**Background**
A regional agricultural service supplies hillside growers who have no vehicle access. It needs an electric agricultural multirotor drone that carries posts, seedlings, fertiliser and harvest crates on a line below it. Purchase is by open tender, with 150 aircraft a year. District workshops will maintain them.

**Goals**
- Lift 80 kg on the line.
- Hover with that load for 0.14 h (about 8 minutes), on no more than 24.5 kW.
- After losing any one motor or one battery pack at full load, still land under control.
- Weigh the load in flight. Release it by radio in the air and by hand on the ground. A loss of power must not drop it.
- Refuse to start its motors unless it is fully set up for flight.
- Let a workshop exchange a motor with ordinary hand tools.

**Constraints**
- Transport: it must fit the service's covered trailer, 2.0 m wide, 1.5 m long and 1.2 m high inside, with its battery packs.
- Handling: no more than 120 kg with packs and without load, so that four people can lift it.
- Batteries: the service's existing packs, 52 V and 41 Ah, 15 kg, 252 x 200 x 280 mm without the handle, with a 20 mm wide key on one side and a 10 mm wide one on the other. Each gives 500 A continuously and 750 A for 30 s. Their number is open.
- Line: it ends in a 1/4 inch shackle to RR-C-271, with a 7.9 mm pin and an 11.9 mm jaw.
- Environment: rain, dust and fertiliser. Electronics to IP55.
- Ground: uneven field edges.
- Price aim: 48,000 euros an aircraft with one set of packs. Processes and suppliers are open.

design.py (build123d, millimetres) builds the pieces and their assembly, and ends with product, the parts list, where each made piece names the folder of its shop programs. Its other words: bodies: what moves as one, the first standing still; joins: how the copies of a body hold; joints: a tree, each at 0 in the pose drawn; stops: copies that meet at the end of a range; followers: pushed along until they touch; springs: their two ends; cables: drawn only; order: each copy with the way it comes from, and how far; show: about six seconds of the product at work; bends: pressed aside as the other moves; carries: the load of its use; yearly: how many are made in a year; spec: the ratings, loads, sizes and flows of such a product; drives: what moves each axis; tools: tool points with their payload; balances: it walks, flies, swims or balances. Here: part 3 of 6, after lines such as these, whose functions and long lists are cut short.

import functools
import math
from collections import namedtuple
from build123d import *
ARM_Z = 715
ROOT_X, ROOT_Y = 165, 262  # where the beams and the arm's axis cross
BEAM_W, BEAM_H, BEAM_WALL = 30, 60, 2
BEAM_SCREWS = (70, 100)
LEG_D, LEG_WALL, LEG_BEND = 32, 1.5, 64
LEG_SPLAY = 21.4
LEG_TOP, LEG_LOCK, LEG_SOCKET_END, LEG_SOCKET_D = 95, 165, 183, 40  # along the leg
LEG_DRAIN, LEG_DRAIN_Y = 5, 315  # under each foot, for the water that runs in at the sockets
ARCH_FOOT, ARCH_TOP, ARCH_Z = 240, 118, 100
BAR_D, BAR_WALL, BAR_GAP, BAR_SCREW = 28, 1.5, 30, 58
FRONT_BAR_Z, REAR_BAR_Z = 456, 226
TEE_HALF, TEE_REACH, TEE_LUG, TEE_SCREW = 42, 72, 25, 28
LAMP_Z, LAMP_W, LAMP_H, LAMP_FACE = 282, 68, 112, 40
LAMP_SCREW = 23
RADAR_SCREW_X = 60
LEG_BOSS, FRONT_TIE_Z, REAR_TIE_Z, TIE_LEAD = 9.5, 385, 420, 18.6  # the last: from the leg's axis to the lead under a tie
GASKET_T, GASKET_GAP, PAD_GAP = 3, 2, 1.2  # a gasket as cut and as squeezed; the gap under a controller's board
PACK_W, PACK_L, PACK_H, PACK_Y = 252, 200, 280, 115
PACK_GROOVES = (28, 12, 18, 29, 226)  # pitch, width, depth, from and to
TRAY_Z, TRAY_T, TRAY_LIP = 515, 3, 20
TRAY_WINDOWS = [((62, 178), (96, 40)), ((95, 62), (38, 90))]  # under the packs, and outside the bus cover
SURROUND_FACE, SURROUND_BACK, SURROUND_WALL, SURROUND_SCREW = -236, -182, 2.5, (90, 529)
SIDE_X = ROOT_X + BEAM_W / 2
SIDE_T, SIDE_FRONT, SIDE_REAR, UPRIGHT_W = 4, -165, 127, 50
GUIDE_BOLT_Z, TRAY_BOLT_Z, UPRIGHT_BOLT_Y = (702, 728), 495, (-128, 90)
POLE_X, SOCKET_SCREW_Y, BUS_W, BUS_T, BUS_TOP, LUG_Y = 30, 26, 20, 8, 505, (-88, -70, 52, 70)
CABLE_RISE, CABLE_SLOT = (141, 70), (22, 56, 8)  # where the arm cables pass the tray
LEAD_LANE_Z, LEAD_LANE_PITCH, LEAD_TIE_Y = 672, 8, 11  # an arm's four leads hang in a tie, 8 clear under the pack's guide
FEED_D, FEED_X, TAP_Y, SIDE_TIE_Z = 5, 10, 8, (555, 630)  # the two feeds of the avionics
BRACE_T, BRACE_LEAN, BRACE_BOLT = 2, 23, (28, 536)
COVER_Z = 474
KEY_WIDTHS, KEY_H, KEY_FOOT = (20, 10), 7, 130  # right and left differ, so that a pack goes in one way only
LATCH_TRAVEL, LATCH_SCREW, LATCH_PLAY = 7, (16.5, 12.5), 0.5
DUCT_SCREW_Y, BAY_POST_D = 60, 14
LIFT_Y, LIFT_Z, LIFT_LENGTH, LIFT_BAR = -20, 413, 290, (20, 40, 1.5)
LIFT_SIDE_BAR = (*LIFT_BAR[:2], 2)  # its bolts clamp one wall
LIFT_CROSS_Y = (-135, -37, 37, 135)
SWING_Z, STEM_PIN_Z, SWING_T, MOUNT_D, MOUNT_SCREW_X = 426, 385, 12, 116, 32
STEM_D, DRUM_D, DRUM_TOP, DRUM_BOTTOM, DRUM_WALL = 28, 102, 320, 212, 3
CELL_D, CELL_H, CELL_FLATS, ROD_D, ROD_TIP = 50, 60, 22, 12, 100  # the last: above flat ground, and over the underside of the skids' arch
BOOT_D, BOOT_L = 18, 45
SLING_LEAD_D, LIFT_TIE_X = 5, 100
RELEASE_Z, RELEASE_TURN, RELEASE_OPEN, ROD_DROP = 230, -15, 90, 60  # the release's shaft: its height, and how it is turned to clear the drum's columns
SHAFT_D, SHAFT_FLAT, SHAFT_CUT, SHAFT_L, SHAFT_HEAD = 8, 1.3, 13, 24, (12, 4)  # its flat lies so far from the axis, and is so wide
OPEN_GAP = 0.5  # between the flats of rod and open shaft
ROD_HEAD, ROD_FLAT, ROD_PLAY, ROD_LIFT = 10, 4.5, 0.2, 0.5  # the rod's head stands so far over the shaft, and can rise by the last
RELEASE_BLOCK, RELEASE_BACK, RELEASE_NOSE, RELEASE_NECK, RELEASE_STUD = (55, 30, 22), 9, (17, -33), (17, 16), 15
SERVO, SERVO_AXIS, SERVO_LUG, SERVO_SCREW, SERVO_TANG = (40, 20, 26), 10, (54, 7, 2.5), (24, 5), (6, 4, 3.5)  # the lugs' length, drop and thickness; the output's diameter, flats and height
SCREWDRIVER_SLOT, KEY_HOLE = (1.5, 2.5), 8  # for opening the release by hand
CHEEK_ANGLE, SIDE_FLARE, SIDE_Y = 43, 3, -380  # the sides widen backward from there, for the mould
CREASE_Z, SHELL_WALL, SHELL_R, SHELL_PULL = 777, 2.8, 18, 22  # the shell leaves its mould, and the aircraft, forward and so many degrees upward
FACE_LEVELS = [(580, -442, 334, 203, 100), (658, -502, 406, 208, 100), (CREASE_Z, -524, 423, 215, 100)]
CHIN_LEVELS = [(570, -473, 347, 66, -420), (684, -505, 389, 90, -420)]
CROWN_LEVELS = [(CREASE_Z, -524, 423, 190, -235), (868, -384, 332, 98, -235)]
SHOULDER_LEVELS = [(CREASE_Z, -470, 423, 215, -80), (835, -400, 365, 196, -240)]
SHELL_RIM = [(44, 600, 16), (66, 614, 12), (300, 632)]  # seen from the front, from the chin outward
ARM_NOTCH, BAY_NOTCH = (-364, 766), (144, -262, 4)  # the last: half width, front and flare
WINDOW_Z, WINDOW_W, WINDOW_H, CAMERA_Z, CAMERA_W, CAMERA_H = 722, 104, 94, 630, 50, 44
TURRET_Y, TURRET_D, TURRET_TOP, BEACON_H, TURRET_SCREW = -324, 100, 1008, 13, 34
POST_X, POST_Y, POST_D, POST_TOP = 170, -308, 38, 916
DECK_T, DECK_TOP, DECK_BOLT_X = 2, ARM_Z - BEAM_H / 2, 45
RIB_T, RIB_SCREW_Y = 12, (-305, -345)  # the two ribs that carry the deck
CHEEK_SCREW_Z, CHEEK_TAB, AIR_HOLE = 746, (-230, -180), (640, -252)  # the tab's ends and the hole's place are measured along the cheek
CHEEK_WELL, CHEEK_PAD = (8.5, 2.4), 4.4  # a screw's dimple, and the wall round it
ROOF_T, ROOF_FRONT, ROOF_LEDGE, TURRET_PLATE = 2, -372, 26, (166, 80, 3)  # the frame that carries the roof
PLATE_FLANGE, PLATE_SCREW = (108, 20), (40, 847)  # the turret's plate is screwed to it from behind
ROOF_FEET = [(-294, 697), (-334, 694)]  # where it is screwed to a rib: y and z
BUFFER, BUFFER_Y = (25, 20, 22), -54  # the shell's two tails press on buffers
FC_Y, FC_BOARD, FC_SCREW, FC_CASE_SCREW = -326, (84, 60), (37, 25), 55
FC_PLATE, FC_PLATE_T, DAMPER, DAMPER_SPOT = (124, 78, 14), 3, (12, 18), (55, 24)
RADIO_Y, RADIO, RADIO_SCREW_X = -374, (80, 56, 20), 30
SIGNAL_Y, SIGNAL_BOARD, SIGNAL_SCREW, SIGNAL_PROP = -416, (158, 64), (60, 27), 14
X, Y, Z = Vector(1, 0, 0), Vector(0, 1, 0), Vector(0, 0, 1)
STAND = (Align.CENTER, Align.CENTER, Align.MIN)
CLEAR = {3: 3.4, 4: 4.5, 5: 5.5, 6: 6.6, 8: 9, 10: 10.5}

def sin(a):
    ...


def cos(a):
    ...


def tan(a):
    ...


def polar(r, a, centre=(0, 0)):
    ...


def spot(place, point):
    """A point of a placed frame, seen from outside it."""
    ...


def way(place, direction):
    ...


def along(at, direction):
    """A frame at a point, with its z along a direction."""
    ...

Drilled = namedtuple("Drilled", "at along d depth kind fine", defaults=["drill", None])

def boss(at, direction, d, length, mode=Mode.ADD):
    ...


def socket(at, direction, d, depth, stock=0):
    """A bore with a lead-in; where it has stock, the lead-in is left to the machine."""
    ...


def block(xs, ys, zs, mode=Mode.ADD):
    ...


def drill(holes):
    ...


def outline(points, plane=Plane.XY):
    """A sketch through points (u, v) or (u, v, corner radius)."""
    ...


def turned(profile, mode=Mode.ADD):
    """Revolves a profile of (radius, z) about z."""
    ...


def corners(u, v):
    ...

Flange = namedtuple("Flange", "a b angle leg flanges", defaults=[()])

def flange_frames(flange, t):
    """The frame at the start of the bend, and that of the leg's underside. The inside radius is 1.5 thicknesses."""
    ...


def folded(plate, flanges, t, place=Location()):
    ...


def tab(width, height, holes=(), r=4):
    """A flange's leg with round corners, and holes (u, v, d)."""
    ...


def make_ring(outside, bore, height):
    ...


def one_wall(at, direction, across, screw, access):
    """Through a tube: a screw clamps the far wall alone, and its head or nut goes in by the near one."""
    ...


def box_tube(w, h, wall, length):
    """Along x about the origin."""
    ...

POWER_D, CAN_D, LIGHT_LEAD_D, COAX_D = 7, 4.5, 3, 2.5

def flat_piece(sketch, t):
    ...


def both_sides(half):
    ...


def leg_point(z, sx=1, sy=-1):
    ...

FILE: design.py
def leg_path():
    """The right loop's corners: front leg, skid with its arch, rear leg."""
    foot, arch = leg_point(LEG_D / 2), leg_point(ARCH_Z)
    front = [leg_point(ARM_Z - LEG_TOP * cos(LEG_SPLAY)), foot, Vector(foot.X, -ARCH_FOOT, foot.Z), Vector(arch.X, -ARCH_TOP, arch.Z)]
    return front + [Vector(p.X, -p.Y, p.Z) for p in reversed(front)]


LEG_HOLES = [Drilled(leg_point(ARM_Z - LEG_LOCK * cos(LEG_SPLAY), 1, sy) - across * LEG_D / 2, across, 5.2, LEG_D + 1) for sy in (1, -1) for across in [Vector(-sy, 1, 0).normalized()]]
LEG_DRAINS = [Drilled((leg_point(LEG_D / 2).X, sy * LEG_DRAIN_Y, 0), Z, LEG_DRAIN, 2 * LEG_WALL) for sy in (1, -1)]


def make_leg_loop():
    points = leg_path()
    with BuildPart() as part:
        with BuildLine() as path:
            FilletPolyline(*points, radius=LEG_BEND)
        with BuildSketch(Plane(points[0], z_dir=points[1] - points[0])):
            Circle(LEG_D / 2)
            Circle(LEG_D / 2 - LEG_WALL, mode=Mode.SUBTRACT)
        sweep(path=path.wire())
        drill([*LEG_HOLES, *LEG_DRAINS])
    return part.part


# A tee has the leg along z and the bar toward +x.
BAR_WAY = Vector(math.sqrt(1 - (sin(LEG_SPLAY) * cos(45)) ** 2), 0, sin(LEG_SPLAY) * cos(45))
TEE_EAR, TEE_SLIT, TEE_BOSS, TEE_BORE = 9, 2.5, BAR_D / 2 + 7, LEG_D + 0.3
TEE_SOCKET = (BAR_WAY * TEE_REACH, -BAR_WAY, BAR_D + 0.3, TEE_REACH - BAR_GAP)
TEE_HOLLOW = Drilled(BAR_WAY * TEE_REACH, -BAR_WAY, 22, TEE_REACH - 9)  # on from the bar's seat into the leg's bore
TEE_HOLES = [*(hole for z in (TEE_SCREW, -TEE_SCREW) for hole in (Drilled((-TEE_LUG, TEE_EAR, z), -Y, CLEAR[5], TEE_EAR), Drilled((-TEE_LUG, -TEE_EAR, z), Y, 5, TEE_EAR, "tap through"))),
             Drilled(BAR_WAY * BAR_SCREW + Y * TEE_BOSS, -Y, 5, 9, "tap through")]


def make_tee_clamp(stock=0):
    tip, r = BAR_WAY * (TEE_REACH - 6), LEG_D / 2 + 3
    with BuildPart() as part:
        boss((0, 0, -TEE_HALF), Z, 2 * r, 2 * TEE_HALF)
        boss((0, 0, 0), BAR_WAY, BAR_D + 6, TEE_REACH)
        extrude(outline([(10, TEE_HALF), (r + 2, TEE_HALF), (40, 30, 30), (tip.X - 5, tip.Z + 15), (tip.X + 3, tip.Z - 15), (36, -16, 40), (r + 2, -TEE_HALF), (10, -TEE_HALF)], Plane.XZ), 2.5, both=True)
        for z in (TEE_SCREW, -TEE_SCREW):
            with BuildSketch(Plane.XZ), Locations((5 - TEE_LUG, z)):
                SlotCenterToCenter(10, 12)
            extrude(amount=TEE_EAR, both=True)
        boss(BAR_WAY * BAR_SCREW, Y, 11, TEE_BOSS)
        socket((0, 0, -TEE_HALF), Z, TEE_BORE, 2 * TEE_HALF + 1)
        block((-40, 0), (-TEE_SLIT / 2, TEE_SLIT / 2), (-50, 50), Mode.SUBTRACT)
        if not stock:
            socket(*TEE_SOCKET)
            drill([TEE_HOLLOW, *TEE_HOLES])
    return part.part


def leg_frame(z, sx, sy, toward):
    """On a leg: z up along it, x as nearly along a direction as it can be."""
    up = (leg_point(z + 1, sx, sy) - leg_point(z, sx, sy)).normalized()
    return Plane(leg_point(z, sx, sy), x_dir=toward - up * toward.dot(up), z_dir=up).location


def make_leg_tie():
    """Round a leg, and a lead on its +x side."""
    with BuildPart() as part:
        with BuildSketch():
            Circle(LEG_D / 2 + 1.5)
            with Locations((TIE_LEAD, 0)):
                RectangleRounded(11, 9, 3)
                Circle(2.4, mode=Mode.SUBTRACT)
            Circle(LEG_D / 2, mode=Mode.SUBTRACT)
        extrude(amount=4, both=True)
    return part.part


def make_bar_tie():
    """Round the front bar, with its lock on top."""
    with BuildPart() as part:
        add(make_ring(BAR_D + 3, BAR_D, 8))
        block((BAR_D / 2 + 0.5, BAR_D / 2 + 7), (-5, 5), (-1, 9))
    return part.part


def bar_length(z):
    return 2 * (leg_point(z).X - BAR_GAP)


def bar_holes(z, sy):
    across = way(leg_frame(z, 1, sy, -X), Y)
    holes = [Drilled(X * sign * (leg_point(z).X - BAR_SCREW) - across * BAR_D / 2, across, 5.2, BAR_D + 1) for sign in (1, -1)]
    return holes + [hole for x in (RADAR_SCREW_X, -RADAR_SCREW_X) if sy > 0 for hole in one_wall((x, -BAR_D / 2, 0), Y, BAR_D, 5, 10)]


def crossbar(z, sy):
    with BuildPart() as part:
        boss((-bar_length(z) / 2, 0, 0), X, BAR_D, bar_length(z))
        boss((-bar_length(z) / 2, 0, 0), X, BAR_D - 2 * BAR_WALL, bar_length(z), Mode.SUBTRACT)
        drill(bar_holes(z, sy))
    return part.part


def make_front_bar():
    return crossbar(FRONT_BAR_Z, -1)


def make_rear_bar():
    return crossbar(REAR_BAR_Z, 1)


# A lamp has the leg along y, and shines along z.
LAMP_BACK, LAMP_FLOOR, CAP_SEAT = 26, 29, -9
LAMP_HOLES = [*(Drilled((x, 0, 1), Z, 5, 14, "tap") for x in (LAMP_SCREW, -LAMP_SCREW)), Drilled((0, 40, LAMP_BACK), Z, 6, 4)]
CAP_HOLES = [Drilled((x, 0, CAP_SEAT), Z, CLEAR[5], 9) for x in (LAMP_SCREW, -LAMP_SCREW)]


def make_lamp_housing(stock=0):
    with BuildPart() as part:
        with BuildSketch(Plane.XY.offset(LAMP_BACK)):
            RectangleRounded(LAMP_W, LAMP_H, 7)
        extrude(amount=LAMP_FACE - LAMP_BACK)
        with BuildSketch(Plane.XY.offset(LAMP_FLOOR)):
            RectangleRounded(LAMP_W - 5, LAMP_H - 5, 4.5)
        extrude(amount=20, mode=Mode.SUBTRACT)
        with BuildSketch(Plane.XY.offset(1)):  # the saddle
            SlotCenterToCenter(2 * LAMP_SCREW, 11)
        extrude(amount=LAMP_BACK - 1)
        boss((0, -20, 0), Y, LEG_D + 0.1, 40, Mode.SUBTRACT)
        if not stock:
            drill(LAMP_HOLES)
    return part.part


def make_lamp_cap(stock=0):
    with BuildPart() as part:
        boss((0, -7, 0), Y, LEG_D + 8, 14)
        with BuildSketch(Plane.XY.offset(CAP_SEAT)):
            SlotCenterToCenter(2 * LAMP_SCREW, 13)
        extrude(amount=-CAP_SEAT)
        block((-40, 40), (-20, 20), (-1, 30), Mode.SUBTRACT)
        boss((0, -20, 0), Y, LEG_D + 0.1, 40, Mode.SUBTRACT)
        if not stock:
            drill(CAP_HOLES)
    return part.part


def make_lamp_panel():
    with BuildPart() as part:
        with BuildSketch(Plane.XY.offset(LAMP_FLOOR)):
            RectangleRounded(LAMP_W - 5.4, LAMP_H - 5.4, 4.5)
        extrude(amount=LAMP_FACE - LAMP_FLOOR + 0.5)
    return part.part


RADAR_SIDE, RADAR_Y = [(80, -38, 24), (106, -14, 16), (90, 30, 24), (60, 40, 14), (36, 72, 14)], (19, 93)
RADAR_HOLES = [Drilled((x, BAR_D / 2 - 1, 0), Y, 5, 14) for x in (RADAR_SCREW_X, -RADAR_SCREW_X)]


def make_height_radar():
    """About the middle of the rear bar: a rounded body with sloping shoulders, and a dome under it."""
    with BuildPart() as part:
        extrude(outline(both_sides(RADAR_SIDE), Plane.XZ.offset(-RADAR_Y[0])), RADAR_Y[0] - RADAR_Y[1])
        fillet([e for e in part.edges() if min(abs(e.center().Y - y) for y in RADAR_Y) < 0.01], 11)
        with Locations((-20, sum(RADAR_Y) / 2, -14)):
            Sphere(38, arc_size2=-35, align=None)
        for hole in RADAR_HOLES:
            boss((hole.at[0], 6, 0), Y, 22, 20)
        boss((-100, 0, 0), X, BAR_D, 200, Mode.SUBTRACT)
        drill(RADAR_HOLES)
    return part.part


# ---- Battery bay
def side_frame_outline():
    """Flat: its x is the aircraft's y, its y the height."""
    top, foot, a, b = ARM_Z + 27, LIFT_Z - 20, SIDE_FRONT + UPRIGHT_W, SIDE_REAR - UPRIGHT_W
    with BuildSketch() as sketch:
        add(outline([(SIDE_FRONT, foot, 6), (a, foot, 6), (a, TRAY_BOLT_Z - 14, 10), (b, TRAY_BOLT_Z - 14, 10), (b, foot, 6), (SIDE_REAR, foot, 6), (SIDE_REAR, top, 6), (SIDE_FRONT + 16, top, 10),
                     (SIDE_FRONT + 16, ARM_Z - 16, 10), (SIDE_FRONT, ARM_Z - 36, 10)]))
        add(outline([(a, TRAY_Z, 14), (b, TRAY_Z, 14), (b, ARM_Z - 27, 14), (a, ARM_Z - 27, 14)]), mode=Mode.SUBTRACT)
        with Locations([(u, v) for u in (a - UPRIGHT_W / 2, b + UPRIGHT_W / 2) for v in (445, 470, *range(530, 680, 25))]):
            Circle(7, mode=Mode.SUBTRACT)
        with Locations([*((u, v) for u in (PACK_Y, -PACK_Y) for v in GUIDE_BOLT_Z), *((u, v) for u in UPRIGHT_BOLT_Y for v in (TRAY_BOLT_Z, LIFT_Z))]):
            Circle(CLEAR[6] / 2, mode=Mode.SUBTRACT)
    return sketch.sketch


def make_side_frame():
    with BuildPart() as part:
        extrude(side_frame_outline(), SIDE_T, dir=Z)
    return part.part


POLE_SPOTS = [(x, y) for y in (PACK_Y, -PACK_Y) for x in (POLE_X, -POLE_X)]
DATA_SPOTS, DATA_D, POLE_SHROUD = [(0, y) for y in (-PACK_Y, PACK_Y)], 12, 21
SOCKET_SCREWS = [(0, y + d) for y in (PACK_Y, -PACK_Y) for d in (SOCKET_SCREW_Y, -SOCKET_SCREW_Y)]

SURROUND_SCREWS = [(x, SURROUND_SCREW[1]) for x in (SURROUND_SCREW[0], 0, -SURROUND_SCREW[0])]


def tray_sheet():
    w, end, wing, (y0, y1) = PACK_W / 2 + 2, PACK_Y + PACK_L / 2, SIDE_X - 2.5 * TRAY_T, (UPRIGHT_BOLT_Y[0] - 22, UPRIGHT_BOLT_Y[1] + 22)
    half = [(w, -end), (w, y0, 4), (wing, y0), (wing, y1), (w, y1, 4), (w, end)]
    with BuildSketch() as plate:
        add(outline(half + [(-p[0], *p[1:]) for p in reversed(half)]))
        for places, d in (([(0, 0)], CLEAR[5]), (POLE_SPOTS, POLE_SHROUD + 1), (DATA_SPOTS, DATA_D + 1), (SOCKET_SCREWS, CLEAR[4])):
            with Locations(places):
                Circle(d / 2, mode=Mode.SUBTRACT)
        with Locations(corners(*CABLE_RISE)):
            RectangleRounded(*CABLE_SLOT, mode=Mode.SUBTRACT)
        for middle, size in TRAY_WINDOWS:
            with Locations(corners(*middle)):
                RectangleRounded(*size, 10, mode=Mode.SUBTRACT)
    side = tab(y1 - y0, 23, [(sign * (y1 - y0 - 44) / 2, TRAY_Z - 2.5 * TRAY_T - TRAY_BOLT_Z, CLEAR[6]) for sign in (1, -1)])
    rear = tab(2 * w, 28, [(x, BRACE_BOLT[1] - TRAY_Z - 1.5 * TRAY_T, CLEAR[6]) for x in (BRACE_BOLT[0], -BRACE_BOLT[0])])
    front = tab(2 * w, TRAY_LIP, [(x, z - TRAY_Z - 1.5 * TRAY_T, CLEAR[4]) for x, z in SURROUND_SCREWS])
    return plate.sketch, [Flange((w, end), (-w, end), 90, rear), Flange((-w, -end), (w, -end), 90, front), Flange((wing, y0), (wing, y1), -90, side), Flange((-wing, y1), (-wing, y0), -90, side)], TRAY_T


def make_battery_tray():
    with BuildPart() as part:
        folded(*tray_sheet())
    return part.part


LIP_Y, BRACE_TOP = PACK_Y + PACK_L / 2 + 2.5 * TRAY_T, Vector(0, ROOT_Y + BEAM_W / 2, ARM_Z - BEAM_H / 2 - 2)


SURROUND_HOLES = [Drilled((x, -LIP_Y, z), -Y, 4, 8, "tap") for x, z in SURROUND_SCREWS]
SURROUND_FRONT = [(108, 508, 6), (122, 480, 5), (146, 480, 8), (146, 600, 14), (136, 626, 5), (120, 626, 5), (120, 541, 10)]  # half of it, from under the band round a cheek


def surround_body(inset=0):
    with BuildPart() as part:
        with BuildSketch(Plane.XZ.offset(-SURROUND_FACE - inset)):
            add(outline(both_sides(SURROUND_FRONT)))
            if inset:
                offset(amount=-inset)
        extrude(amount=SURROUND_FACE - SURROUND_BACK - 5)
        fillet(part.edges().group_by(Axis.Y)[0], 4 - inset)
    return part.part


def make_bay_surround(stock=0):
    """A cast band along the tray's lip, with a cheek round each front corner of the pack. It is drawn in place."""
    side = PACK_W / 2 + 4
    with BuildPart() as part:
        add(surround_body())
        add(surround_body(SURROUND_WALL), mode=Mode.SUBTRACT)
        block((-side, side), (-LIP_Y - 0.3, 0), (400, 700), Mode.SUBTRACT)
        extrude(outline([(-LIP_Y + 14, 470), (SURROUND_BACK, 520, 10), (SURROUND_BACK, 570, 20), (-LIP_Y + 8, 640), (0, 640), (0, 470)], Plane.YZ), 200, both=True, mode=Mode.SUBTRACT)
        for hole in SURROUND_HOLES:
            boss(hole.at, hole.along, 10, -SURROUND_FACE - LIP_Y - 1)
        if not stock:
            drill(SURROUND_HOLES)
    return part.part


def brace_sheet():
    """A vee from the rear cross beam's screws down to the tray's lip: it keeps the bay from swaying."""
    t, wide, narrow = BRACE_T, ROOT_X - BEAM_SCREWS[0] + 10, BRACE_BOLT[0] + 14
    length = (BRACE_TOP.Y - LIP_Y - 4 * t * (1 - cos(BRACE_LEAN))) / sin(BRACE_LEAN)
    foot = BRACE_TOP.Z - length * cos(BRACE_LEAN) - 4 * t * sin(BRACE_LEAN)
    with BuildSketch() as plate:
        add(outline([(narrow, 0), (narrow, 8), (wide, length - 8), (wide, length), (-wide, length), (-wide, length - 8), (-narrow, 8), (-narrow, 0)]))
        add(outline([(0, 14, 10), (wide - 34, length - 14, 6), (34 - wide, length - 14, 6)]), mode=Mode.SUBTRACT)
    top = tab(2 * wide, 44, [(sx * (ROOT_X - s), ARM_Z - BRACE_TOP.Z, CLEAR[6]) for sx in (1, -1) for s in BEAM_SCREWS])
    low = tab(2 * narrow, 28, [(sx * BRACE_BOLT[0], foot - BRACE_BOLT[1], CLEAR[6]) for sx in (1, -1)])
    return plate.sketch, [Flange((wide, length), (-wide, length), -BRACE_LEAN, top), Flange((-narrow, 0), (narrow, 0), BRACE_LEAN, low)], t


def make_bay_brace():
    with BuildPart() as part:
        folded(*brace_sheet())
    return part.part


GUIDE, GUIDE_LEAD, GUIDE_FLARE = (SIDE_X - BEAM_W - PACK_W / 2 - 0.5, 36, 62), 8, 16
GUIDE_HOLES = [Drilled((0, z - ARM_Z, 0), Z, 6, GUIDE[0] - KEY_H, "tap through") for z in GUIDE_BOLT_Z]
GUIDE_LATCH_HOLES = [Drilled((x, GUIDE[2] / 2, GUIDE[0] - LATCH_SCREW[0]), -Y, 4, 10, "tap") for x in (LATCH_SCREW[1], -LATCH_SCREW[1])]
GUIDE_TIE_HOLE = Drilled((0, -GUIDE[2] / 2, SIDE_X - BEAM_W - CABLE_RISE[0]), Y, 4, 9, "tap")


def guide_groove(key):
    """Open at both ends, and flared at the top."""
    w, h = key / 2 + 0.4, GUIDE[2] / 2
    return [(w, -h), (w, h - GUIDE_FLARE), (w + 4, h), (-w - 4, h), (-w, h - GUIDE_FLARE), (-w, -h)]


def pack_guide(key, holes):
    """It stands off the beam along z; y is up."""
    with BuildPart() as part:
        Box(GUIDE[1], GUIDE[2], GUIDE[0], align=STAND)
        chamfer(part.edges().group_by(Axis.Z)[-1].sort_by(Axis.Y)[-1], GUIDE_LEAD)
        extrude(outline(guide_groove(key), Plane.XY.offset(GUIDE[0])), -KEY_H, mode=Mode.SUBTRACT)
        drill([*holes, GUIDE_TIE_HOLE])
    return part.part


def make_pack_guide():
    return pack_guide(KEY_WIDTHS[0], GUIDE_HOLES + GUIDE_LATCH_HOLES)


def make_narrow_pack_guide():
    return pack_guide(KEY_WIDTHS[1], GUIDE_HOLES)


SADDLE_T = 2.5


def make_lead_tie():
    """Its saddle is screwed under a guide, on z = 0; four leads lie along x in its loop."""
    middle, span = LEAD_LANE_Z - 1.5 * LEAD_LANE_PITCH - ARM_Z + GUIDE[2] / 2, 3 * LEAD_LANE_PITCH
    with BuildPart() as part:
        block((-6, LEAD_TIE_Y + 4), (-4.5, 4.5), (-SADDLE_T, 0))
        block((LEAD_TIE_Y - 4, LEAD_TIE_Y + 4), (-4.5, 4.5), (middle + span / 2 + POWER_D / 2 + 0.5, 0))
        with BuildSketch(Plane.YZ.offset(LEAD_TIE_Y)), Locations((0, middle)):
            SlotCenterToCenter(span, POWER_D + 2.8, rotation=90)
            SlotCenterToCenter(span, POWER_D + 0.2, rotation=90, mode=Mode.SUBTRACT)
        extrude(amount=2.4, both=True)
        boss((0, 0, 0), -Z, CLEAR[4], SADDLE_T, Mode.SUBTRACT)
    return part.part


def band(inside, width):
    """A cable tie round an outline of (u, v, corner radius)."""
    with BuildPart() as part:
        with BuildSketch():
            room = outline(inside)
            add(room)
            offset(amount=1.2)
            add(room, mode=Mode.SUBTRACT)
        extrude(amount=width / 2, both=True)
    return part.part


SIDE_LANES = {"feed": (2.7, 3), "sling": (7.9, 3), "packs": (5.3, 6.8)}  # in from the side frame, and back from its front edge


def make_side_tie():
    """Through a hole of the side frame and round its front edge; the leads lie on the +x side."""
    strip = UPRIGHT_W / 2 - 6.6
    return band([(-SIDE_T, 0), (11, 0, 3), (11, 7, 3), (0, strip), (-SIDE_T, strip)], 3.6)


FEED_CLIP_T = 1.5


def make_feed_clip():
    """Under a socket's screw, on z = 0; it grips the sheath of a feed on each side."""
    r = FEED_D / 2
    with BuildPart() as part:
        block((-FEED_X, FEED_X), (-4.5, 4.5), (0, FEED_CLIP_T))
        for x in (FEED_X, -FEED_X):
            boss((x, -4.5, r + FEED_CLIP_T), Y, FEED_D + 2 * FEED_CLIP_T - 0.2, 9)
            boss((x, -4.5, r + FEED_CLIP_T), Y, FEED_D, 9, Mode.SUBTRACT)
        boss((0, 0, 0), Z, CLEAR[4], FEED_CLIP_T, Mode.SUBTRACT)
    return part.part


# A slam latch stands on a guide, with x pointing away from the pack. Its bolt springs in over the pack's key.
BOLT_W, BOLT_Z, BOLT_LUG, LATCH_FOOT = 11, (2.2, 11.8), (20, 26), 4
LATCH_Z = ARM_Z + GUIDE[2] / 2


def make_pack_latch_case():
    with BuildPart() as part:
        block((GUIDE_LEAD + 1, 43), (-8.2, 8.2), (0, 14))
        block((GUIDE_LEAD + 1, 24), (-17, 17), (0, LATCH_FOOT))
        block((0, 50), (-BOLT_W / 2 - 0.1, BOLT_W / 2 + 0.1), (BOLT_Z[0] - 0.1, BOLT_Z[1] + 0.1), Mode.SUBTRACT)
        block((BOLT_LUG[0], BOLT_LUG[1] + LATCH_TRAVEL), (-2.2, 2.2), (5, 15), Mode.SUBTRACT)
        for y in (LATCH_SCREW[1], -LATCH_SCREW[1]):
            boss((LATCH_SCREW[0], y, 0), Z, CLEAR[4], LATCH_FOOT, Mode.SUBTRACT)
    return part.part


def make_pack_latch():
    low, high = BOLT_Z
    with BuildPart() as part:
        extrude(outline([(1, low), (62, low), (62, high), (8, high), (1, low + 1)], Plane.XZ), BOLT_W / 2, both=True)
        block(BOLT_LUG, (-2, 2), (high, 14))
        add(make_ring(30, 22, high - low).moved(Pos(74, 0, low)))
    return part.part


SOCKET_BLOCK, SOCKET_BLADE = (96, 66, 20), (6, 34, 22)


def make_battery_pack():
    with BuildPart() as part:
        with BuildSketch():
            RectangleRounded(PACK_W, PACK_L, 12)
        extrude(amount=PACK_H)
        chamfer(part.edges().group_by(Axis.Z)[-1] + part.edges().group_by(Axis.Z)[0], 5)
        pitch, width, depth, low, high = PACK_GROOVES
        for sign in (1, -1):
            with BuildSketch(Plane.XZ.offset(sign * PACK_L / 2)), Locations((0, (low + high) / 2)), GridLocations(pitch, 0, 8, 1):
                SlotOverall(high - low, width, rotation=90)
            extrude(amount=-sign * depth, mode=Mode.SUBTRACT)
        fillet([e for face in part.faces().sort_by(Axis.Y)[::len(part.faces()) - 1] for wire in face.inner_wires() for e in wire.edges()], 3)
        for sx, w in zip((1, -1), KEY_WIDTHS):
            block((0, sx * (PACK_W / 2 + KEY_H - 0.3)), (-w / 2, w / 2), (KEY_FOOT, LATCH_Z + BOLT_Z[0] - LATCH_PLAY - TRAY_Z))
        extrude(outline([(-75, PACK_H), (-62, PACK_H + 34, 10), (62, PACK_H + 34, 10), (75, PACK_H), (58, PACK_H), (52, PACK_H + 22, 4), (-52, PACK_H + 22, 4), (-58, PACK_H)], Plane.XZ), 11, both=True)
        Box(SOCKET_BLOCK[0] + 1, SOCKET_BLOCK[1] + 1, SOCKET_BLOCK[2] + 1, align=STAND, mode=Mode.SUBTRACT)
        with Locations([(x, 0, SOCKET_BLOCK[2]) for x in (POLE_X, -POLE_X)]):
            Box(SOCKET_BLADE[0], SOCKET_BLADE[1] + 2, SOCKET_BLADE[2] + 2, align=STAND, mode=Mode.SUBTRACT)
        boss((0, 0, SOCKET_BLOCK[2]), Z, DATA_D + 1, 10, Mode.SUBTRACT)
    return part.part


SOCKET_HOLES = [Drilled((0, y, 0), Z, 4, 11) for y in (SOCKET_SCREW_Y, -SOCKET_SCREW_Y)]
POLE_D, POLE_HOLE = 16, Drilled((0, 0, BUS_TOP - TRAY_Z), Z, 8, 14)


SOCKET_RECESS = (SOCKET_BLOCK[0] - 4, SOCKET_BLOCK[1] - 4, 3)


def make_pack_socket():
    """Its rim sets the gasket's squeeze; the post in the middle has the signal pins."""
    with BuildPart() as part:
        Box(*SOCKET_BLOCK, align=STAND)
        chamfer(part.edges().group_by(Axis.Z)[-1], 3)
        with BuildSketch():
            RectangleRounded(*SOCKET_RECESS)
        extrude(amount=GASKET_GAP, mode=Mode.SUBTRACT)
        boss((0, 0, -7), Z, DATA_D, SOCKET_BLOCK[2] + 15)
        for x in (POLE_X, -POLE_X):
            boss((x, 0, GASKET_GAP), -Z, POLE_SHROUD, GASKET_GAP + TRAY_Z - BUS_TOP - 0.3)
            boss((x, 0, -10), Z, POLE_D, 40, Mode.SUBTRACT)
        for hole in SOCKET_HOLES:
            boss(hole.at, Z, 8, GASKET_GAP)
        drill(SOCKET_HOLES)
    return part.part


def socket_gasket_outline():
    with BuildSketch() as sketch:
        RectangleRounded(SOCKET_RECESS[0] - 0.6, SOCKET_RECESS[1] - 0.6, SOCKET_RECESS[2])
        for places, d in (([(POLE_X, 0), (-POLE_X, 0)], POLE_SHROUD), ([(0, 0)], DATA_D), ([hole.at[:2] for hole in SOCKET_HOLES], 8)):
            with Locations(places):
                Circle(d / 2 + 0.1, mode=Mode.SUBTRACT)
    return sketch.sketch


def make_socket_gasket():
    """It keeps the tray's water off the bus."""
    return flat_piece(socket_gasket_outline(), GASKET_T)


def make_socket_blade():
    with BuildPart() as part:
        boss(POLE_HOLE.at, Z, POLE_D, SOCKET_BLOCK[2] + TRAY_Z - BUS_TOP)
        with Locations((0, 0, SOCKET_BLOCK[2])):
            Box(*SOCKET_BLADE, align=STAND)
        drill([POLE_HOLE])
    return part.part


BUS_L = 2 * PACK_Y + 26

BUS_HOLES = [*(Drilled((y, 0, BUS_T / 2), -Z, d, BUS_T + 1, "tap through") for y, d in [*((y, 6) for y in LUG_Y), (TAP_Y, 4), (-TAP_Y, 4)]),
             *(Drilled((y, 0, BUS_T / 2), -Z, CLEAR[8], BUS_T + 1) for y in (PACK_Y, -PACK_Y))]


def make_bus_bar():
    with BuildPart() as part:
        Box(BUS_L, BUS_W, BUS_T)
        drill(BUS_HOLES)
    return part.part


TAG_T, TAG_ENDS = 1, [(28, 5), (18, 2.5)]  # where the lead leaves the fuse, and the plain terminal


def ring_tag():
    """Its palm lies on z = 0; the lead leaves along x."""
    with BuildSketch() as sketch:
        with Locations((4, 0)):
            SlotOverall(17, 9)
        Circle(2.15, mode=Mode.SUBTRACT)
    extrude(sketch.sketch, TAG_T)


def make_ring_terminal():
    with BuildPart() as part:
        ring_tag()
        boss((8, 0, TAG_ENDS[1][1]), X, 4.5, TAG_ENDS[1][0] - 8)
    return part.part


def make_tap_fuse():
    with BuildPart() as part:
        ring_tag()
        block((8, TAG_ENDS[0][0]), (-6, 6), (0.4, 14))
    return part.part


LUG_T, LUG_REACH, LUG_DROP = 2.5, 32, 6.5


def make_cable_lug():
    """Its palm lies on z = 0; the barrel points along x."""
    with BuildPart() as part:
        with BuildSketch(), Locations((4, 0)):
            SlotOverall(23, 14)
        extrude(amount=LUG_T)
        boss((12, 0, LUG_DROP - 0.5), X, 11, LUG_REACH - 12)
        boss((0, 0, 0), Z, 6.4, LUG_T, Mode.SUBTRACT)
    return part.part


COVER_T, COVER_HALF, COVER_WAY_Z = 2, (72, 130), BUS_TOP - BUS_T / 2


def cover_sheet():
    """Its notches are open at the top, so that it drops off the leads."""
    (x, y), height = COVER_HALF, TRAY_Z - TRAY_T - COVER_Z - 2.5 * COVER_T
    with BuildSketch() as plate:
        Rectangle(2 * x, 2 * y)
        Circle(CLEAR[5] / 2, mode=Mode.SUBTRACT)
    with BuildSketch() as side:
        add(tab(2 * y, height))
        with Locations([(u, height) for u in (CABLE_RISE[1], -CABLE_RISE[1])]):
            RectangleRounded(54, 2 * height - 14, 4, mode=Mode.SUBTRACT)
    with BuildSketch() as front:
        add(tab(2 * x, height))
        with Locations((0, height)):
            RectangleRounded(2 * FEED_X + 14, 28, 3, mode=Mode.SUBTRACT)
    return plate.sketch, [Flange((x, y), (-x, y), 90, tab(2 * x, height)), Flange((-x, -y), (x, -y), 90, front.sketch),
                          Flange((x, -y), (x, y), 90, side.sketch), Flange((-x, y), (-x, -y), 90, side.sketch)], COVER_T


def make_bus_cover():
    with BuildPart() as part:
        folded(*cover_sheet())
    return part.part


def pillar(d, length, holes):
    with BuildPart() as part:
        Cylinder(d / 2, length, align=STAND)
        drill(holes)
    return part.part


COVER_POST_L = TRAY_Z - TRAY_T - COVER_Z - COVER_T
COVER_POST_HOLES = [Drilled((0, 0, 0), Z, 5, 10, "tap"), Drilled((0, 0, COVER_POST_L), -Z, 5, 10, "tap")]


def make_cover_post():
    return pillar(BAY_POST_D, COVER_POST_L, COVER_POST_HOLES)


# ---- Lifting gear
LIFT_CROSS_L = 2 * (SIDE_X - LIFT_BAR[0])
LIFT_SIDE_HOLES = [hole for y in UPRIGHT_BOLT_Y for hole in one_wall((y - LIFT_Y, LIFT_BAR[0] / 2, 0), -Y, LIFT_BAR[0], 6, 16)]
LIFT_MIDDLE_HOLES = [hole for x in (MOUNT_SCREW_X, -MOUNT_SCREW_X) for hole in one_wall((x, 0, -LIFT_BAR[1] / 2), Z, LIFT_BAR[1], 5, 10)]
LIFT_END_HOLES = [Drilled((0, 0, -LIFT_BAR[1] / 2), Z, 4, 4)]  # lets out air and water


def lift_bar(length, holes, section=LIFT_BAR):
    with BuildPart() as part:
        box_tube(*section, length)
        drill(holes)
    return part.part


def make_lift_side_bar():
    return lift_bar(LIFT_LENGTH, LIFT_SIDE_HOLES, LIFT_SIDE_BAR)


def make_lift_middle_bar():
    return lift_bar(LIFT_CROSS_L, LIFT_MIDDLE_HOLES)


def make_lift_end_bar():
    return lift_bar(LIFT_CROSS_L, LIFT_END_HOLES)


def make_lift_tie():
    """Round a middle bar, and a lead that lies on it."""
    w, h, r = LIFT_BAR[0] / 2, LIFT_BAR[1] / 2, SLING_LEAD_D / 2 + 0.2
    return band([(-w, -h), (w, -h), (w, h), (r, h + 2 * r, r), (-r, h + 2 * r, r), (-w, h)], 4.8)


MOUNT_Z, MOUNT_EARS = LIFT_Z + LIFT_BAR[1] / 2, (16, 23)
MOUNT_SCREWS = corners(MOUNT_SCREW_X, LIFT_CROSS_Y[2])
MOUNT_HOLES = [*(Drilled((x, y, 0), Z, 5, 14, "tap through") for x, y in MOUNT_SCREWS), Drilled((0, MOUNT_EARS[1], SWING_Z - MOUNT_Z), -Y, 8, 2 * MOUNT_EARS[1] + 1, "ream")]


def make_swing_mount(stock=0):
    r = MOUNT_D / 2
    with BuildPart() as part:
        turned([(r, 0), (r, 6, 4), (r - 20, 17, 40), (0, 20), (0, 0)])
        with BuildPart(mode=Mode.SUBTRACT):
            turned([(0, 17), (r - 20, 14, 37), (r - 3, 4.5), (r - 3, 0), (0, 0)])
            for x, y in MOUNT_SCREWS:  # ribs from the ears to the screws
                ear_end = (math.copysign(10, x), math.copysign(sum(MOUNT_EARS) / 2, y))
                with BuildSketch():
                    SlotArc(Edge.make_line(ear_end, (x, y)), 5)
                extrude(amount=20, mode=Mode.SUBTRACT)
        for x, y in MOUNT_SCREWS:
            boss((x, y, 0), Z, 14, 12)
        for sign in (1, -1):
            extrude(outline([(-16, 16.5), (-12, -18, 5), (12, -18, 5), (16, 16.5)], Plane.XZ.offset(sign * MOUNT_EARS[0])), sign * (MOUNT_EARS[1] - MOUNT_EARS[0]))
        if not stock:
            drill(MOUNT_HOLES)
    return part.part


LINK_W, LINK_DROP = 2 * MOUNT_EARS[0] - 1, SWING_Z - STEM_PIN_Z
LINK_HOLES = [Drilled((0, -LINK_DROP, SWING_T), -Z, 8.1, SWING_T + 1, "ream"), Drilled((LINK_W / 2, 0, SWING_T / 2), -X, 8.1, LINK_W + 1, "ream")]


def swing_link_outline():
    return outline([(LINK_W / 2, 9, 2), (-LINK_W / 2, 9, 2), (-LINK_W / 2, -8, 6), (-9, -LINK_DROP - 11, 8), (9, -LINK_DROP - 11, 8), (LINK_W / 2, -8, 6)])


def make_swing_link():
    with BuildPart() as part:
        extrude(swing_link_outline(), SWING_T, dir=Z)
        drill(LINK_HOLES)
    return part.part


STEM_L, STEM_STUD, STEM_SLOT = STEM_PIN_Z + 10 - DRUM_TOP, 20, (SWING_T + 0.5, 26)
STEM_HOLE = Drilled((STEM_D / 2, 0, STEM_L - 10), -X, 8, STEM_D + 1, "ream")


def make_sling_stem():
    with BuildPart() as part:
        turned([(0, -STEM_STUD), (5, -STEM_STUD), (6, 1 - STEM_STUD), (6, 0), (STEM_D / 2, 0), (STEM_D / 2, STEM_L - 2), (STEM_D / 2 - 2, STEM_L), (0, STEM_L)])
        block((-STEM_SLOT[0] / 2, STEM_SLOT[0] / 2), (-20, 20), (STEM_L - STEM_SLOT[1], STEM_L), Mode.SUBTRACT)
        drill([STEM_HOLE])
    return part.part


DRUM_H, DRUM_DECK, LID_T = DRUM_TOP - DRUM_BOTTOM, 4, 6
LID_SCREW_R = DRUM_D / 2 - 6
LID_SCREWS = [polar(LID_SCREW_R, a) for a in (30, 150, 270)]
DRUM_FITTINGS = [(59, 20, 62), (-59, 20, 118), (61, 78, -25)]  # two glands and the vent: each mouth's x and z, and how steeply it looks up
DRUM_BEAK = [(49, 24), (64, 23), (80, 34, 2), (58, 46, 4), (49, 46)]  # a lug for a safety wire
FITTING_HOLES = [Drilled((x, 0, z), Vector(-cos(a), 0, sin(a)), 12, 10, "tap through", 1.5) for x, z, a in DRUM_FITTINGS]
FITTING_WAYS = [hole._replace(d=10.5, depth=36, kind="drill", fine=None) for hole in FITTING_HOLES]
# The release's frame lies on the rod's axis, at the height of the shaft. The shaft runs along y, and its servo stands at -y.
SHAFT_X, KEY_REACH = ROD_FLAT + OPEN_GAP + SHAFT_FLAT, DRUM_D / 2 + 0.5
IN_DRUM = Rot(180, 0, 0) * Pos(0, 0, RELEASE_Z - DRUM_TOP) * Rot(0, 0, RELEASE_TURN)
KEY_WAY = Drilled(spot(IN_DRUM, (SHAFT_X, KEY_REACH, 0)), way(IN_DRUM, -Y), KEY_HOLE, DRUM_WALL + 4)  # behind, in line with the shaft
DRUM_HOLES = [*FITTING_WAYS, *FITTING_HOLES, KEY_WAY, Drilled((0, 0, 0), Z, 12.4, DRUM_DECK + 1), *(Drilled((x, y, DRUM_H), -Z, 4, 10, "tap") for x, y in LID_SCREWS)]
LID_HOLES = [Drilled((x, y, LID_T), -Z, CLEAR[4], LID_T + 1) for x, y in LID_SCREWS]


def make_sling_drum(stock=0):
    """Upside down: z runs from its top to its mouth."""
    r = DRUM_D / 2
    with BuildPart() as part:
        turned([(0, 0), (r - 3, 0), (r, 3), (r, 70), (r - 0.8, 71), (r, 72), (r, DRUM_H), (0, DRUM_H)])
        for hole in FITTING_HOLES:
            boss(hole.at, hole.along, 18, 38)
        with BuildSketch(Plane.XZ):
            add(outline(DRUM_BEAK))
            with Locations((68, 34)):
                Circle(2, mode=Mode.SUBTRACT)
        extrude(amount=3, both=True)
        turned([(0, DRUM_DECK), (r - DRUM_WALL, DRUM_DECK, 1), (r - DRUM_WALL, DRUM_H), (0, DRUM_H)], Mode.SUBTRACT)
        with Locations(along((0, r - 1, 56), Y)):
            Cone(9, 6, 3, align=STAND)
        with BuildSketch(Plane.XY.offset(DRUM_DECK)), PolarLocations(LID_SCREW_R, 3, 30):
            Circle(4.5)
            Rectangle(4, 9, align=(Align.MIN, Align.CENTER))
        extrude(amount=DRUM_H - DRUM_DECK)
        for sign in (1, -1):  # they key the load cell
            block((-10, 10), (sign * (CELL_FLATS / 2 + 0.25), sign * (CELL_FLATS / 2 + 4)), (DRUM_DECK, DRUM_DECK + 7))
        if not stock:
            drill(DRUM_HOLES)
    return part.part


def make_drum_lid(stock=0):
    """Upside down, like the drum."""
    r, hole = DRUM_D / 2, ROD_D / 2 + 1
    with BuildPart() as part:
        turned([(hole, 23), (14.5, 23), (19, 18.5), (19, LID_T - 3), (r - 12, LID_T - 3), (r - 12, 0), (r, 0), (r, LID_T - 2), (r - 2, LID_T), (22, LID_T), (22, 20), (16, 26), (hole, 26)])
        if not stock:
            drill(LID_HOLES)
    return part.part


def make_drum_plug():
    r = KEY_HOLE / 2 + 0.2
    with BuildPart() as part:
        turned([(0, -5), (r - 0.5, -5), (r, -4), (r, 0), (r + 2, 0), (r + 2, 1.5), (0, 1.5)])
    return part.part


CELL_TOP = DRUM_TOP - DRUM_DECK
CELL_HOLES = [Drilled((0, 0, 0), -Z, 12, 20), Drilled((0, 0, -CELL_H), Z, 12, 20)]
ROD_L = RELEASE_Z + ROD_HEAD - ROD_TIP
EYE_T, EYE_L = 8, 24
ROD_EYE = Drilled((-EYE_T / 2, 0, 12), X, 8.2, EYE_T + 1)  # for a 1/4 inch shackle to RR-C-271: pin 7.9, jaw 11.9, 500 kg


def make_load_cell():
    with BuildPart() as part:
        turned([(0, 0), (13, 0), (13, -10), (CELL_D / 2, -12), (CELL_D / 2, 12 - CELL_H), (13, 10 - CELL_H), (13, -CELL_H), (0, -CELL_H)])
        for sign in (1, -1):
            block((-15, 15), (sign * CELL_FLATS / 2, sign * 15), (-9, 0), Mode.SUBTRACT)
        drill(CELL_HOLES)
    return part.part


SERVO_X, SERVO_TOP = SHAFT_X + SERVO_AXIS - SERVO[0] / 2, -RELEASE_BACK - SHAFT_HEAD[1] - 0.5  # the middle of its case, and the face with its output
SERVO_SEAT, STUD_END = SERVO_TOP - SERVO_LUG[1], CELL_TOP - CELL_H + RELEASE_STUD - RELEASE_Z
RELEASE_CENTRE, SERVO_SLOT = (SERVO_X, SERVO_SEAT + RELEASE_BLOCK[1] / 2, 0), SERVO[0] + 1
RELEASE_THREAD = Drilled((0, 0, STUD_END), -Z, 12, STUD_END - RELEASE_NECK[1] - 3)
STUD_OUTLINE = [(5, STUD_END), (6, STUD_END - 1), (6, RELEASE_NECK[1]), (RELEASE_NECK[0] / 2, RELEASE_NECK[1]), (RELEASE_NECK[0] / 2, RELEASE_BLOCK[2] / 2)]
NOSE_OUTLINE = [(RELEASE_NOSE[0] / 2 - 0.5, RELEASE_NOSE[1]), (RELEASE_NOSE[0] / 2, RELEASE_NOSE[1] + 0.5), (RELEASE_NOSE[0] / 2, -RELEASE_BLOCK[2] / 2)]
ROD_BORE = Drilled((0, 0, RELEASE_NOSE[1]), Z, ROD_D + ROD_PLAY, ROD_HEAD + ROD_LIFT - RELEASE_NOSE[1], "flat")
SHAFT_BORE = Drilled((SHAFT_X, -RELEASE_BACK, 0), Y, SHAFT_D, RELEASE_BLOCK[1] + SERVO_SEAT + RELEASE_BACK + 1, "ream")
SERVO_HOLES = [Drilled((SERVO_X + x, SERVO_SEAT, z), Y, 3, 7, "tap") for x, z in corners(*SERVO_SCREW)]


def make_release_body():
    """It hangs on the load cell, guides the rod, and carries the shaft and its servo."""
    with BuildPart() as part:
        with Locations(RELEASE_CENTRE):
            Box(*RELEASE_BLOCK)
        turned([(0, STUD_END), *STUD_OUTLINE, (0, RELEASE_BLOCK[2] / 2)])
        turned([(0, RELEASE_NOSE[1]), *NOSE_OUTLINE, (0, -RELEASE_BLOCK[2] / 2)])
        block((SERVO_X - SERVO_SLOT / 2, SERVO_X + SERVO_SLOT / 2), (SERVO_SEAT, -RELEASE_BACK), (RELEASE_NOSE[1], STUD_END), Mode.SUBTRACT)
        socket(*ROD_BORE[:4])
        drill([SHAFT_BORE, *SERVO_HOLES])
    return part.part


# The shaft's frame has z along it, from under its head. Its flat looks toward +y, which is downward while the release is shut.
SHAFT_R, SHAFT_MIDDLE = SHAFT_D / 2 - 0.02, RELEASE_BACK + 0.1
SHAFT_PROFILE = [(SHAFT_R - 0.5, SHAFT_L), (SHAFT_R, SHAFT_L - 0.5), (SHAFT_R, 0), (SHAFT_HEAD[0] / 2, 0), (SHAFT_HEAD[0] / 2, -SHAFT_HEAD[1])]
TANG_SLOT = (SERVO_TANG[1] + 0.1, SERVO_TANG[2] - 0.3)


def make_release_shaft():
    """The rod hangs on its round side, and pulls through its axis, so that no load turns it. A quarter turn brings its flat round, and the rod falls."""
    with BuildPart() as part:
        turned([(0, SHAFT_L), *SHAFT_PROFILE, (0, -SHAFT_HEAD[1])])
        block((-SHAFT_D, SHAFT_D), (SHAFT_FLAT, SHAFT_D), (SHAFT_MIDDLE - SHAFT_CUT / 2, SHAFT_MIDDLE + SHAFT_CUT / 2), Mode.SUBTRACT)
        for (width, depth), end, inward in ((TANG_SLOT, -SHAFT_HEAD[1], 1), (SCREWDRIVER_SLOT, SHAFT_L, -1)):
            block((-width / 2, width / 2), (-SHAFT_D, SHAFT_D), (end, end + inward * depth), Mode.SUBTRACT)
    return part.part


def make_servo_case():
    """Its output stands on z = 0."""
    (length, width, height), (span, drop, t) = SERVO, SERVO_LUG
    with BuildPart() as part:
        with BuildSketch(), Locations((SERVO_X - SHAFT_X, 0)):
            RectangleRounded(length, width, 2)
        extrude(amount=-height)
        with BuildSketch(Plane.XY.offset(-drop)), Locations((SERVO_X - SHAFT_X, 0)):
            RectangleRounded(span, width - 2, 2)
            with GridLocations(2 * SERVO_SCREW[0], 2 * SERVO_SCREW[1], 2, 2):
                Circle(CLEAR[3] / 2, mode=Mode.SUBTRACT)
        extrude(amount=-t)
        boss((0, 0, 0), -Z, SERVO_TANG[0] + 0.1, 8, Mode.SUBTRACT)
    return part.part


def make_servo_output():
    d, flats, height = SERVO_TANG
    with BuildPart() as part:
        boss((0, 0, -8), Z, d, 8 + height)
        for sign in (1, -1):
            block((sign * flats / 2, sign * d), (-d, d), (0.2, height), Mode.SUBTRACT)
        chamfer(part.edges().group_by(Axis.Z)[-1], 0.5)
    return part.part


ROD_NOTCH = [(SHAFT_X, ROD_L - ROD_HEAD - drop) for drop in (0, ROD_LIFT)]


def make_sling_rod():
    """It leaves with the line. The flat on its head passes the open shaft, which so turns the notch toward itself."""
    with BuildPart() as part:
        turned([(0, 0), (ROD_D / 2 - 1.5, 0), (ROD_D / 2, 1.5), (ROD_D / 2, ROD_L - 1), (ROD_D / 2 - 1, ROD_L), (0, ROD_L)])
        for sign in (1, -1):
            block((sign * EYE_T / 2, sign * ROD_D), (-ROD_D, ROD_D), (0, EYE_L), Mode.SUBTRACT)
        drill([ROD_EYE])
        block((ROD_FLAT, ROD_D), (-ROD_D, ROD_D), (ROD_L - ROD_HEAD, ROD_L), Mode.SUBTRACT)
        with BuildSketch(Plane.XZ):
            SlotArc(Edge.make_line(*ROD_NOTCH), SHAFT_D)
        extrude(amount=ROD_D, both=True, mode=Mode.SUBTRACT)
    return part.part


def make_rod_boot():
    """It sheds water off the lid's hole."""
    r, bore = BOOT_D / 2, ROD_D / 2 - 0.3
    with BuildPart() as part:
        turned([(bore, 0), (r + 2, 0), (r + 2, -6), (r - 1.5, -9), (r, -14), (r, -19), (r - 1.5, -22), (r, -25), (r, -36), (bore + 1, -BOOT_L), (bore, -BOOT_L)])
    return part.part


# ---- Nose. Its shell and sensors are drawn in place.
CHEEK, CHEEK_RUN = Vector(cos(CHEEK_ANGLE), -sin(CHEEK_ANGLE), 0), Vector(sin(CHEEK_ANGLE), cos(CHEEK_ANGLE), 0)
SHELL_WAY = Vector(0, -cos(SHELL_PULL), sin(SHELL_PULL))


def level_outline(z, front, cheek, side, back):
    flare = tan(SIDE_FLARE)
    corner = ((side - SIDE_Y * flare) * cos(CHEEK_ANGLE) - cheek) / (sin(CHEEK_ANGLE) - flare * cos(CHEEK_ANGLE))
    half = [((cheek + front * sin(CHEEK_ANGLE)) / cos(CHEEK_ANGLE), front), *((side + (y - SIDE_Y) * flare, y) for y in (corner, back))]
    return outline(half + [(-x, y) for x, y in reversed(half)], Plane.XY.offset(z))


def level_at(levels, z):
    """The level at a height, on the slopes between two levels."""
    a, b = levels
    return tuple(u + (v - u) * (z - a[0]) / (b[0] - a[0]) for u, v in zip(a, b))


def facets(levels):
    with BuildPart() as part:
        ConvexPolyhedron([v for level in levels for v in level_outline(*level).vertices()])
    return part.part


def rounded(body, r, inset):
    """A faceted body with round edges: the shell's outside, or a face further in."""
    with BuildPart() as part:
        add(body)
        offset(amount=-r, kind=Kind.INTERSECTION)
        offset(amount=r - inset)
    return part.part


@functools.cache
def nose_skin(inset=0):
    """The face rises into the crown and the shoulders; the chin bulges out of it, round the camera."""
    face = facets([*FACE_LEVELS[:2], level_at(FACE_LEVELS[1:], 900)])
    crown, shoulders = (facets([level_at(levels, 560), levels[1]]) for levels in (CROWN_LEVELS, SHOULDER_LEVELS))
    with BuildPart() as part:
        add(rounded(face & crown, SHELL_R, inset))
        add(rounded(face & shoulders, SHELL_R, inset))
        add(rounded(facets(CHIN_LEVELS), 12, inset))
        fillet(part.edges().filter_by(Edge.is_interior), 8 + inset)
    return part.part


def nose_openings():
    """What lies past the shell's rim: under it, behind its cheeks, and the packs' way in."""
    (edge, skirt), (bay, front, flare) = ARM_NOTCH, BAY_NOTCH
    with BuildPart() as part:
        extrude(outline(both_sides([*SHELL_RIM, (600, 700), (600, 300)]), Plane.XZ), 900, both=True)
        extrude(outline([(edge, 300), (edge, skirt, 25), (300, skirt), (300, 300)], Plane.YZ), 600, both=True)
        extrude(outline(both_sides([(bay, front, 10), (bay + (300 - front) * tan(flare), 300)]), Plane.XY.offset(300)), 900, dir=Z)
    return part.part


def slope_of(levels, index):
    """How far a front (1) or a cheek (2) leans out."""
    low, high = levels
    return math.degrees(math.atan(abs(high[index] - low[index]) / (high[0] - low[0])))


def mirrored(v, sx):
    return Vector(sx * v.X, v.Y, v.Z)


def on_cheek(levels, z, run):
    """A point of the right cheek, and the way out of it."""
    lean = slope_of(levels, 2)
    return CHEEK * level_at(levels, z)[2] + CHEEK_RUN * run + Z * z, CHEEK * cos(lean) - Z * sin(lean)


FACE_LEAN, CHEEK_LEAN = slope_of(FACE_LEVELS[1:], 1), slope_of(FACE_LEVELS[1:], 2)
CHEEK_SCREW, CHEEK_NORMAL = on_cheek(FACE_LEVELS[1:], CHEEK_SCREW_Z, sum(CHEEK_TAB) / 2)
CROWN_Z, SHOULDER_Z = CROWN_LEVELS[1][0], SHOULDER_LEVELS[1][0]
TURRET_SCREWS = [polar(TURRET_SCREW, a, (0, TURRET_Y)) for a in (45, 135, 225, 315)]
CHEEK_HOLES = [Drilled(mirrored(at, sx), mirrored(-out, sx), *size) for sx in (1, -1) for (at, out), size in
               (((CHEEK_SCREW, CHEEK_NORMAL), (CLEAR[4], CHEEK_PAD + 1)), (on_cheek(FACE_LEVELS[:2], *AIR_HOLE), (8, 4)))]
ROOF_HOLES = [*(Drilled((x, y, CROWN_Z), -Z, CLEAR[4], 4) for x, y in TURRET_SCREWS), Drilled((0, TURRET_Y, CROWN_Z), -Z, 13, 4), *(Drilled((x, POST_Y, SHOULDER_Z), -Z, 12.5, 4) for x in (POST_X, -POST_X))]
FACE = Pos(0, level_at(FACE_LEVELS[1:], WINDOW_Z)[1], WINDOW_Z) * Rot(90 + FACE_LEAN, 0, 0)  # z out of the window
CHIN = Pos(0, level_at(CHIN_LEVELS, CAMERA_Z)[1], CAMERA_Z) * Rot(90 + slope_of(CHIN_LEVELS, 1), 0, 0)
CAMERA_R = 15


def window_section(frame, w, h, r):
    """A sensor's face, as it is seen along the shell's way."""
    with BuildSketch(Plane(frame.position, x_dir=X, z_dir=SHELL_WAY)) as sketch:
        RectangleRounded(w, h * way(frame, Z).dot(SHELL_WAY), r)
    return sketch.sketch


def nose_windows():
    """They widen inward."""
    with BuildPart() as part:
        for frame, w, h, r in ((FACE, WINDOW_W, WINDOW_H + 4, 7), (CHIN, CAMERA_W, CAMERA_H + 1, CAMERA_R)):
            reach = h / 3 + 3
            extrude(window_section(frame, w + 1, h, r).moved(Pos(SHELL_WAY * reach)), -2 * reach - 4, taper=-1)
    return part.part


def nose_room():
    """The shell's inside, less the pads for the cheek screws."""
    with BuildPart() as part:
        add(nose_skin(SHELL_WALL))
        for hole in CHEEK_HOLES[::2]:
            with Locations(along(hole.at + hole.along * 2.4, hole.along)):
                Cone(11.5, 6, CHEEK_PAD - 2.4, align=STAND, mode=Mode.SUBTRACT)
    return part.part


def make_nose_shell(stock=0):
    with BuildPart() as part:
        add(nose_skin())
        add(nose_room(), mode=Mode.SUBTRACT)
        add(nose_openings(), mode=Mode.SUBTRACT)
        add(nose_windows(), mode=Mode.SUBTRACT)
        d, depth = CHEEK_WELL
        for hole in CHEEK_HOLES[::2]:  # a dimple for each screw's head, shallow enough to leave the mould
            with Locations(along(hole.at + hole.along * depth, -hole.along)):
                Cone(d / 2, d / 2 + 2 * depth * tan(60), 2 * depth, align=STAND, mode=Mode.SUBTRACT)
        if not stock:
            drill(CHEEK_HOLES + ROOF_HOLES)
    return part.part


def make_shell_buffer():
    foot, top, height = BUFFER
    with BuildPart() as part:
        turned([(0, 0), (foot / 2, 0), (top / 2, height, 2), (0, height)])
    return part.part


RADAR_T, RADAR_SCREW = 24, (30, 18)
FRONT_RADAR_HOLES = [Drilled((x, RADAR_SCREW[1], 0.5 - RADAR_T), Z, 4, 10) for x in (RADAR_SCREW[0], -RADAR_SCREW[0])]
CAMERA_SCREWS = [(x, -459) for x in (14, -14)]
SIGNAL_SCREWS = [*corners(*SIGNAL_SCREW), (0, SIGNAL_PROP), (0, -SIGNAL_PROP)]
FC_POSTS, SIGNAL_POSTS = ([(x, y + middle) for x, y in screws] for middle, screws in ((FC_Y, corners(*FC_SCREW)), (SIGNAL_Y, SIGNAL_SCREWS)))
FC_CASE_SCREWS, DAMPER_SPOTS = [(x, FC_Y) for x in (FC_CASE_SCREW, -FC_CASE_SCREW)], [(x, y + FC_Y) for x, y in corners(*DAMPER_SPOT)]
RADIO_SCREWS = [(x, RADIO_Y) for x in (RADIO_SCREW_X, -RADIO_SCREW_X)]
DECK = Pos(0, 0, DECK_TOP - DECK_T)
CLINCH_HOLE, STANDOFF_HOLE, DECK_WAY, DECK_WAY_D = 5.4, 4.2, (120, -372), 26
DECK_WAYS = [(sx * DECK_WAY[0], DECK_WAY[1]) for sx in (1, -1)]
RIB_X, RIB_HEEL = ROOT_X - BEAM_SCREWS[0], -ROOT_Y - BEAM_W / 2
RIB_SCREWS = [(x, y) for x in (RIB_X, -RIB_X) for y in RIB_SCREW_Y]
RIB_HOLES = [Drilled((RIB_HEEL, ARM_Z, RIB_T / 2), -X, CLEAR[6], RIB_T + 1), *(Drilled((y, DECK_TOP, RIB_T / 2), Y, 4, 9.5, "tap") for y in RIB_SCREW_Y),
             *(Drilled((y, z, 0), Z, CLEAR[4], RIB_T + 1) for y, z in ROOF_FEET)]


def rib_outline():
    """Flat: its x is the aircraft's y, its y the height."""
    tip, post = RIB_SCREW_Y[1] - 10, RIB_HEEL - RIB_T
    return outline([(RIB_HEEL, DECK_TOP), (RIB_HEEL, ARM_Z + 10, 2), (post, ARM_Z + 10, 2), (post, ARM_Z - 8, 2), (tip, DECK_TOP + 17, 2), (tip, DECK_TOP)])


def make_deck_rib():
    with BuildPart() as part:
        extrude(rib_outline(), RIB_T, dir=Z)
        drill(RIB_HOLES)
    return part.part


def deck_sheet():
    """The avionics deck: a firewall behind, a tab on each cheek, and a wall for the forward radar."""
    t, back, axis_z = DECK_T, BEAM_W / 2 - ROOT_Y, DECK_TOP + 1.5 * DECK_T
    level = level_at(FACE_LEVELS[1:], axis_z)
    reach, front = level[2] - (CHEEK_PAD + 2.5 * t) / cos(CHEEK_LEAN), level[1] + (RADAR_T - 0.5 + 2.5 * t) / cos(FACE_LEAN)
    a, b = (CHEEK * reach + CHEEK_RUN * run for run in CHEEK_TAB)
    inner_a, inner_b = a - CHEEK * 12, b - CHEEK * 12
    half = [(45, front), (45, front + 10, 3), (inner_a.X, inner_a.Y, 3), (a.X, a.Y), (b.X, b.Y), (inner_b.X, inner_b.Y, 3), (150, -360, 10), (104, -312, 10), (104, back)]
    with BuildSketch() as plate:
        add(outline(half + [(-p[0], *p[1:]) for p in reversed(half)]))
        for places, d in ((SIGNAL_POSTS, STANDOFF_HOLE), (CAMERA_SCREWS + RIB_SCREWS + DAMPER_SPOTS + RADIO_SCREWS, CLEAR[4]),
                          ([(x, -ROOT_Y) for x in (DECK_BOLT_X, -DECK_BOLT_X)], CLEAR[6]), (DECK_WAYS, DECK_WAY_D)):
            with Locations(places):
                Circle(d / 2, mode=Mode.SUBTRACT)

    def leg(p, q, angle, width, height, points, d):
        frame = (DECK * flange_frames(Flange(p, q, angle, None), t)[1]).inverse()
        return Flange(p, q, angle, tab(width, height, [(spot(frame, point).X, spot(frame, point).Y, d) for point in points]))

    width = CHEEK_TAB[1] - CHEEK_TAB[0]
    return plate.sketch, [leg((-45, front), (45, front), 90 - FACE_LEAN, 90, 72, [spot(FACE, hole.at) for hole in FRONT_RADAR_HOLES], CLEAR[4]),
                          leg((a.X, a.Y), (b.X, b.Y), 90 - CHEEK_LEAN, width, 72, [CHEEK_SCREW], CLINCH_HOLE),
                          leg((-b.X, b.Y), (-a.X, a.Y), 90 - CHEEK_LEAN, width, 72, [mirrored(CHEEK_SCREW, -1)], CLINCH_HOLE),
                          Flange((104, back), (-104, back), 90, tab(208, 138))], t


def make_deck():
    with BuildPart() as part:
        folded(*deck_sheet())
    return part.part


# The turret is screwed through the shell to a metal plate, which lies on an upright channel: its back is screwed to the cross beam, and its sides to the ribs.
TURRET_PLATE_Z = CROWN_Z - SHELL_WALL - TURRET_PLATE[2]
PLATE_SCREWS = [(sx * PLATE_SCREW[0], PLATE_SCREW[1]) for sx in (1, -1)]
ROOF_FRAME = Plane((0, RIB_HEEL, 0), x_dir=X, z_dir=-Y).location
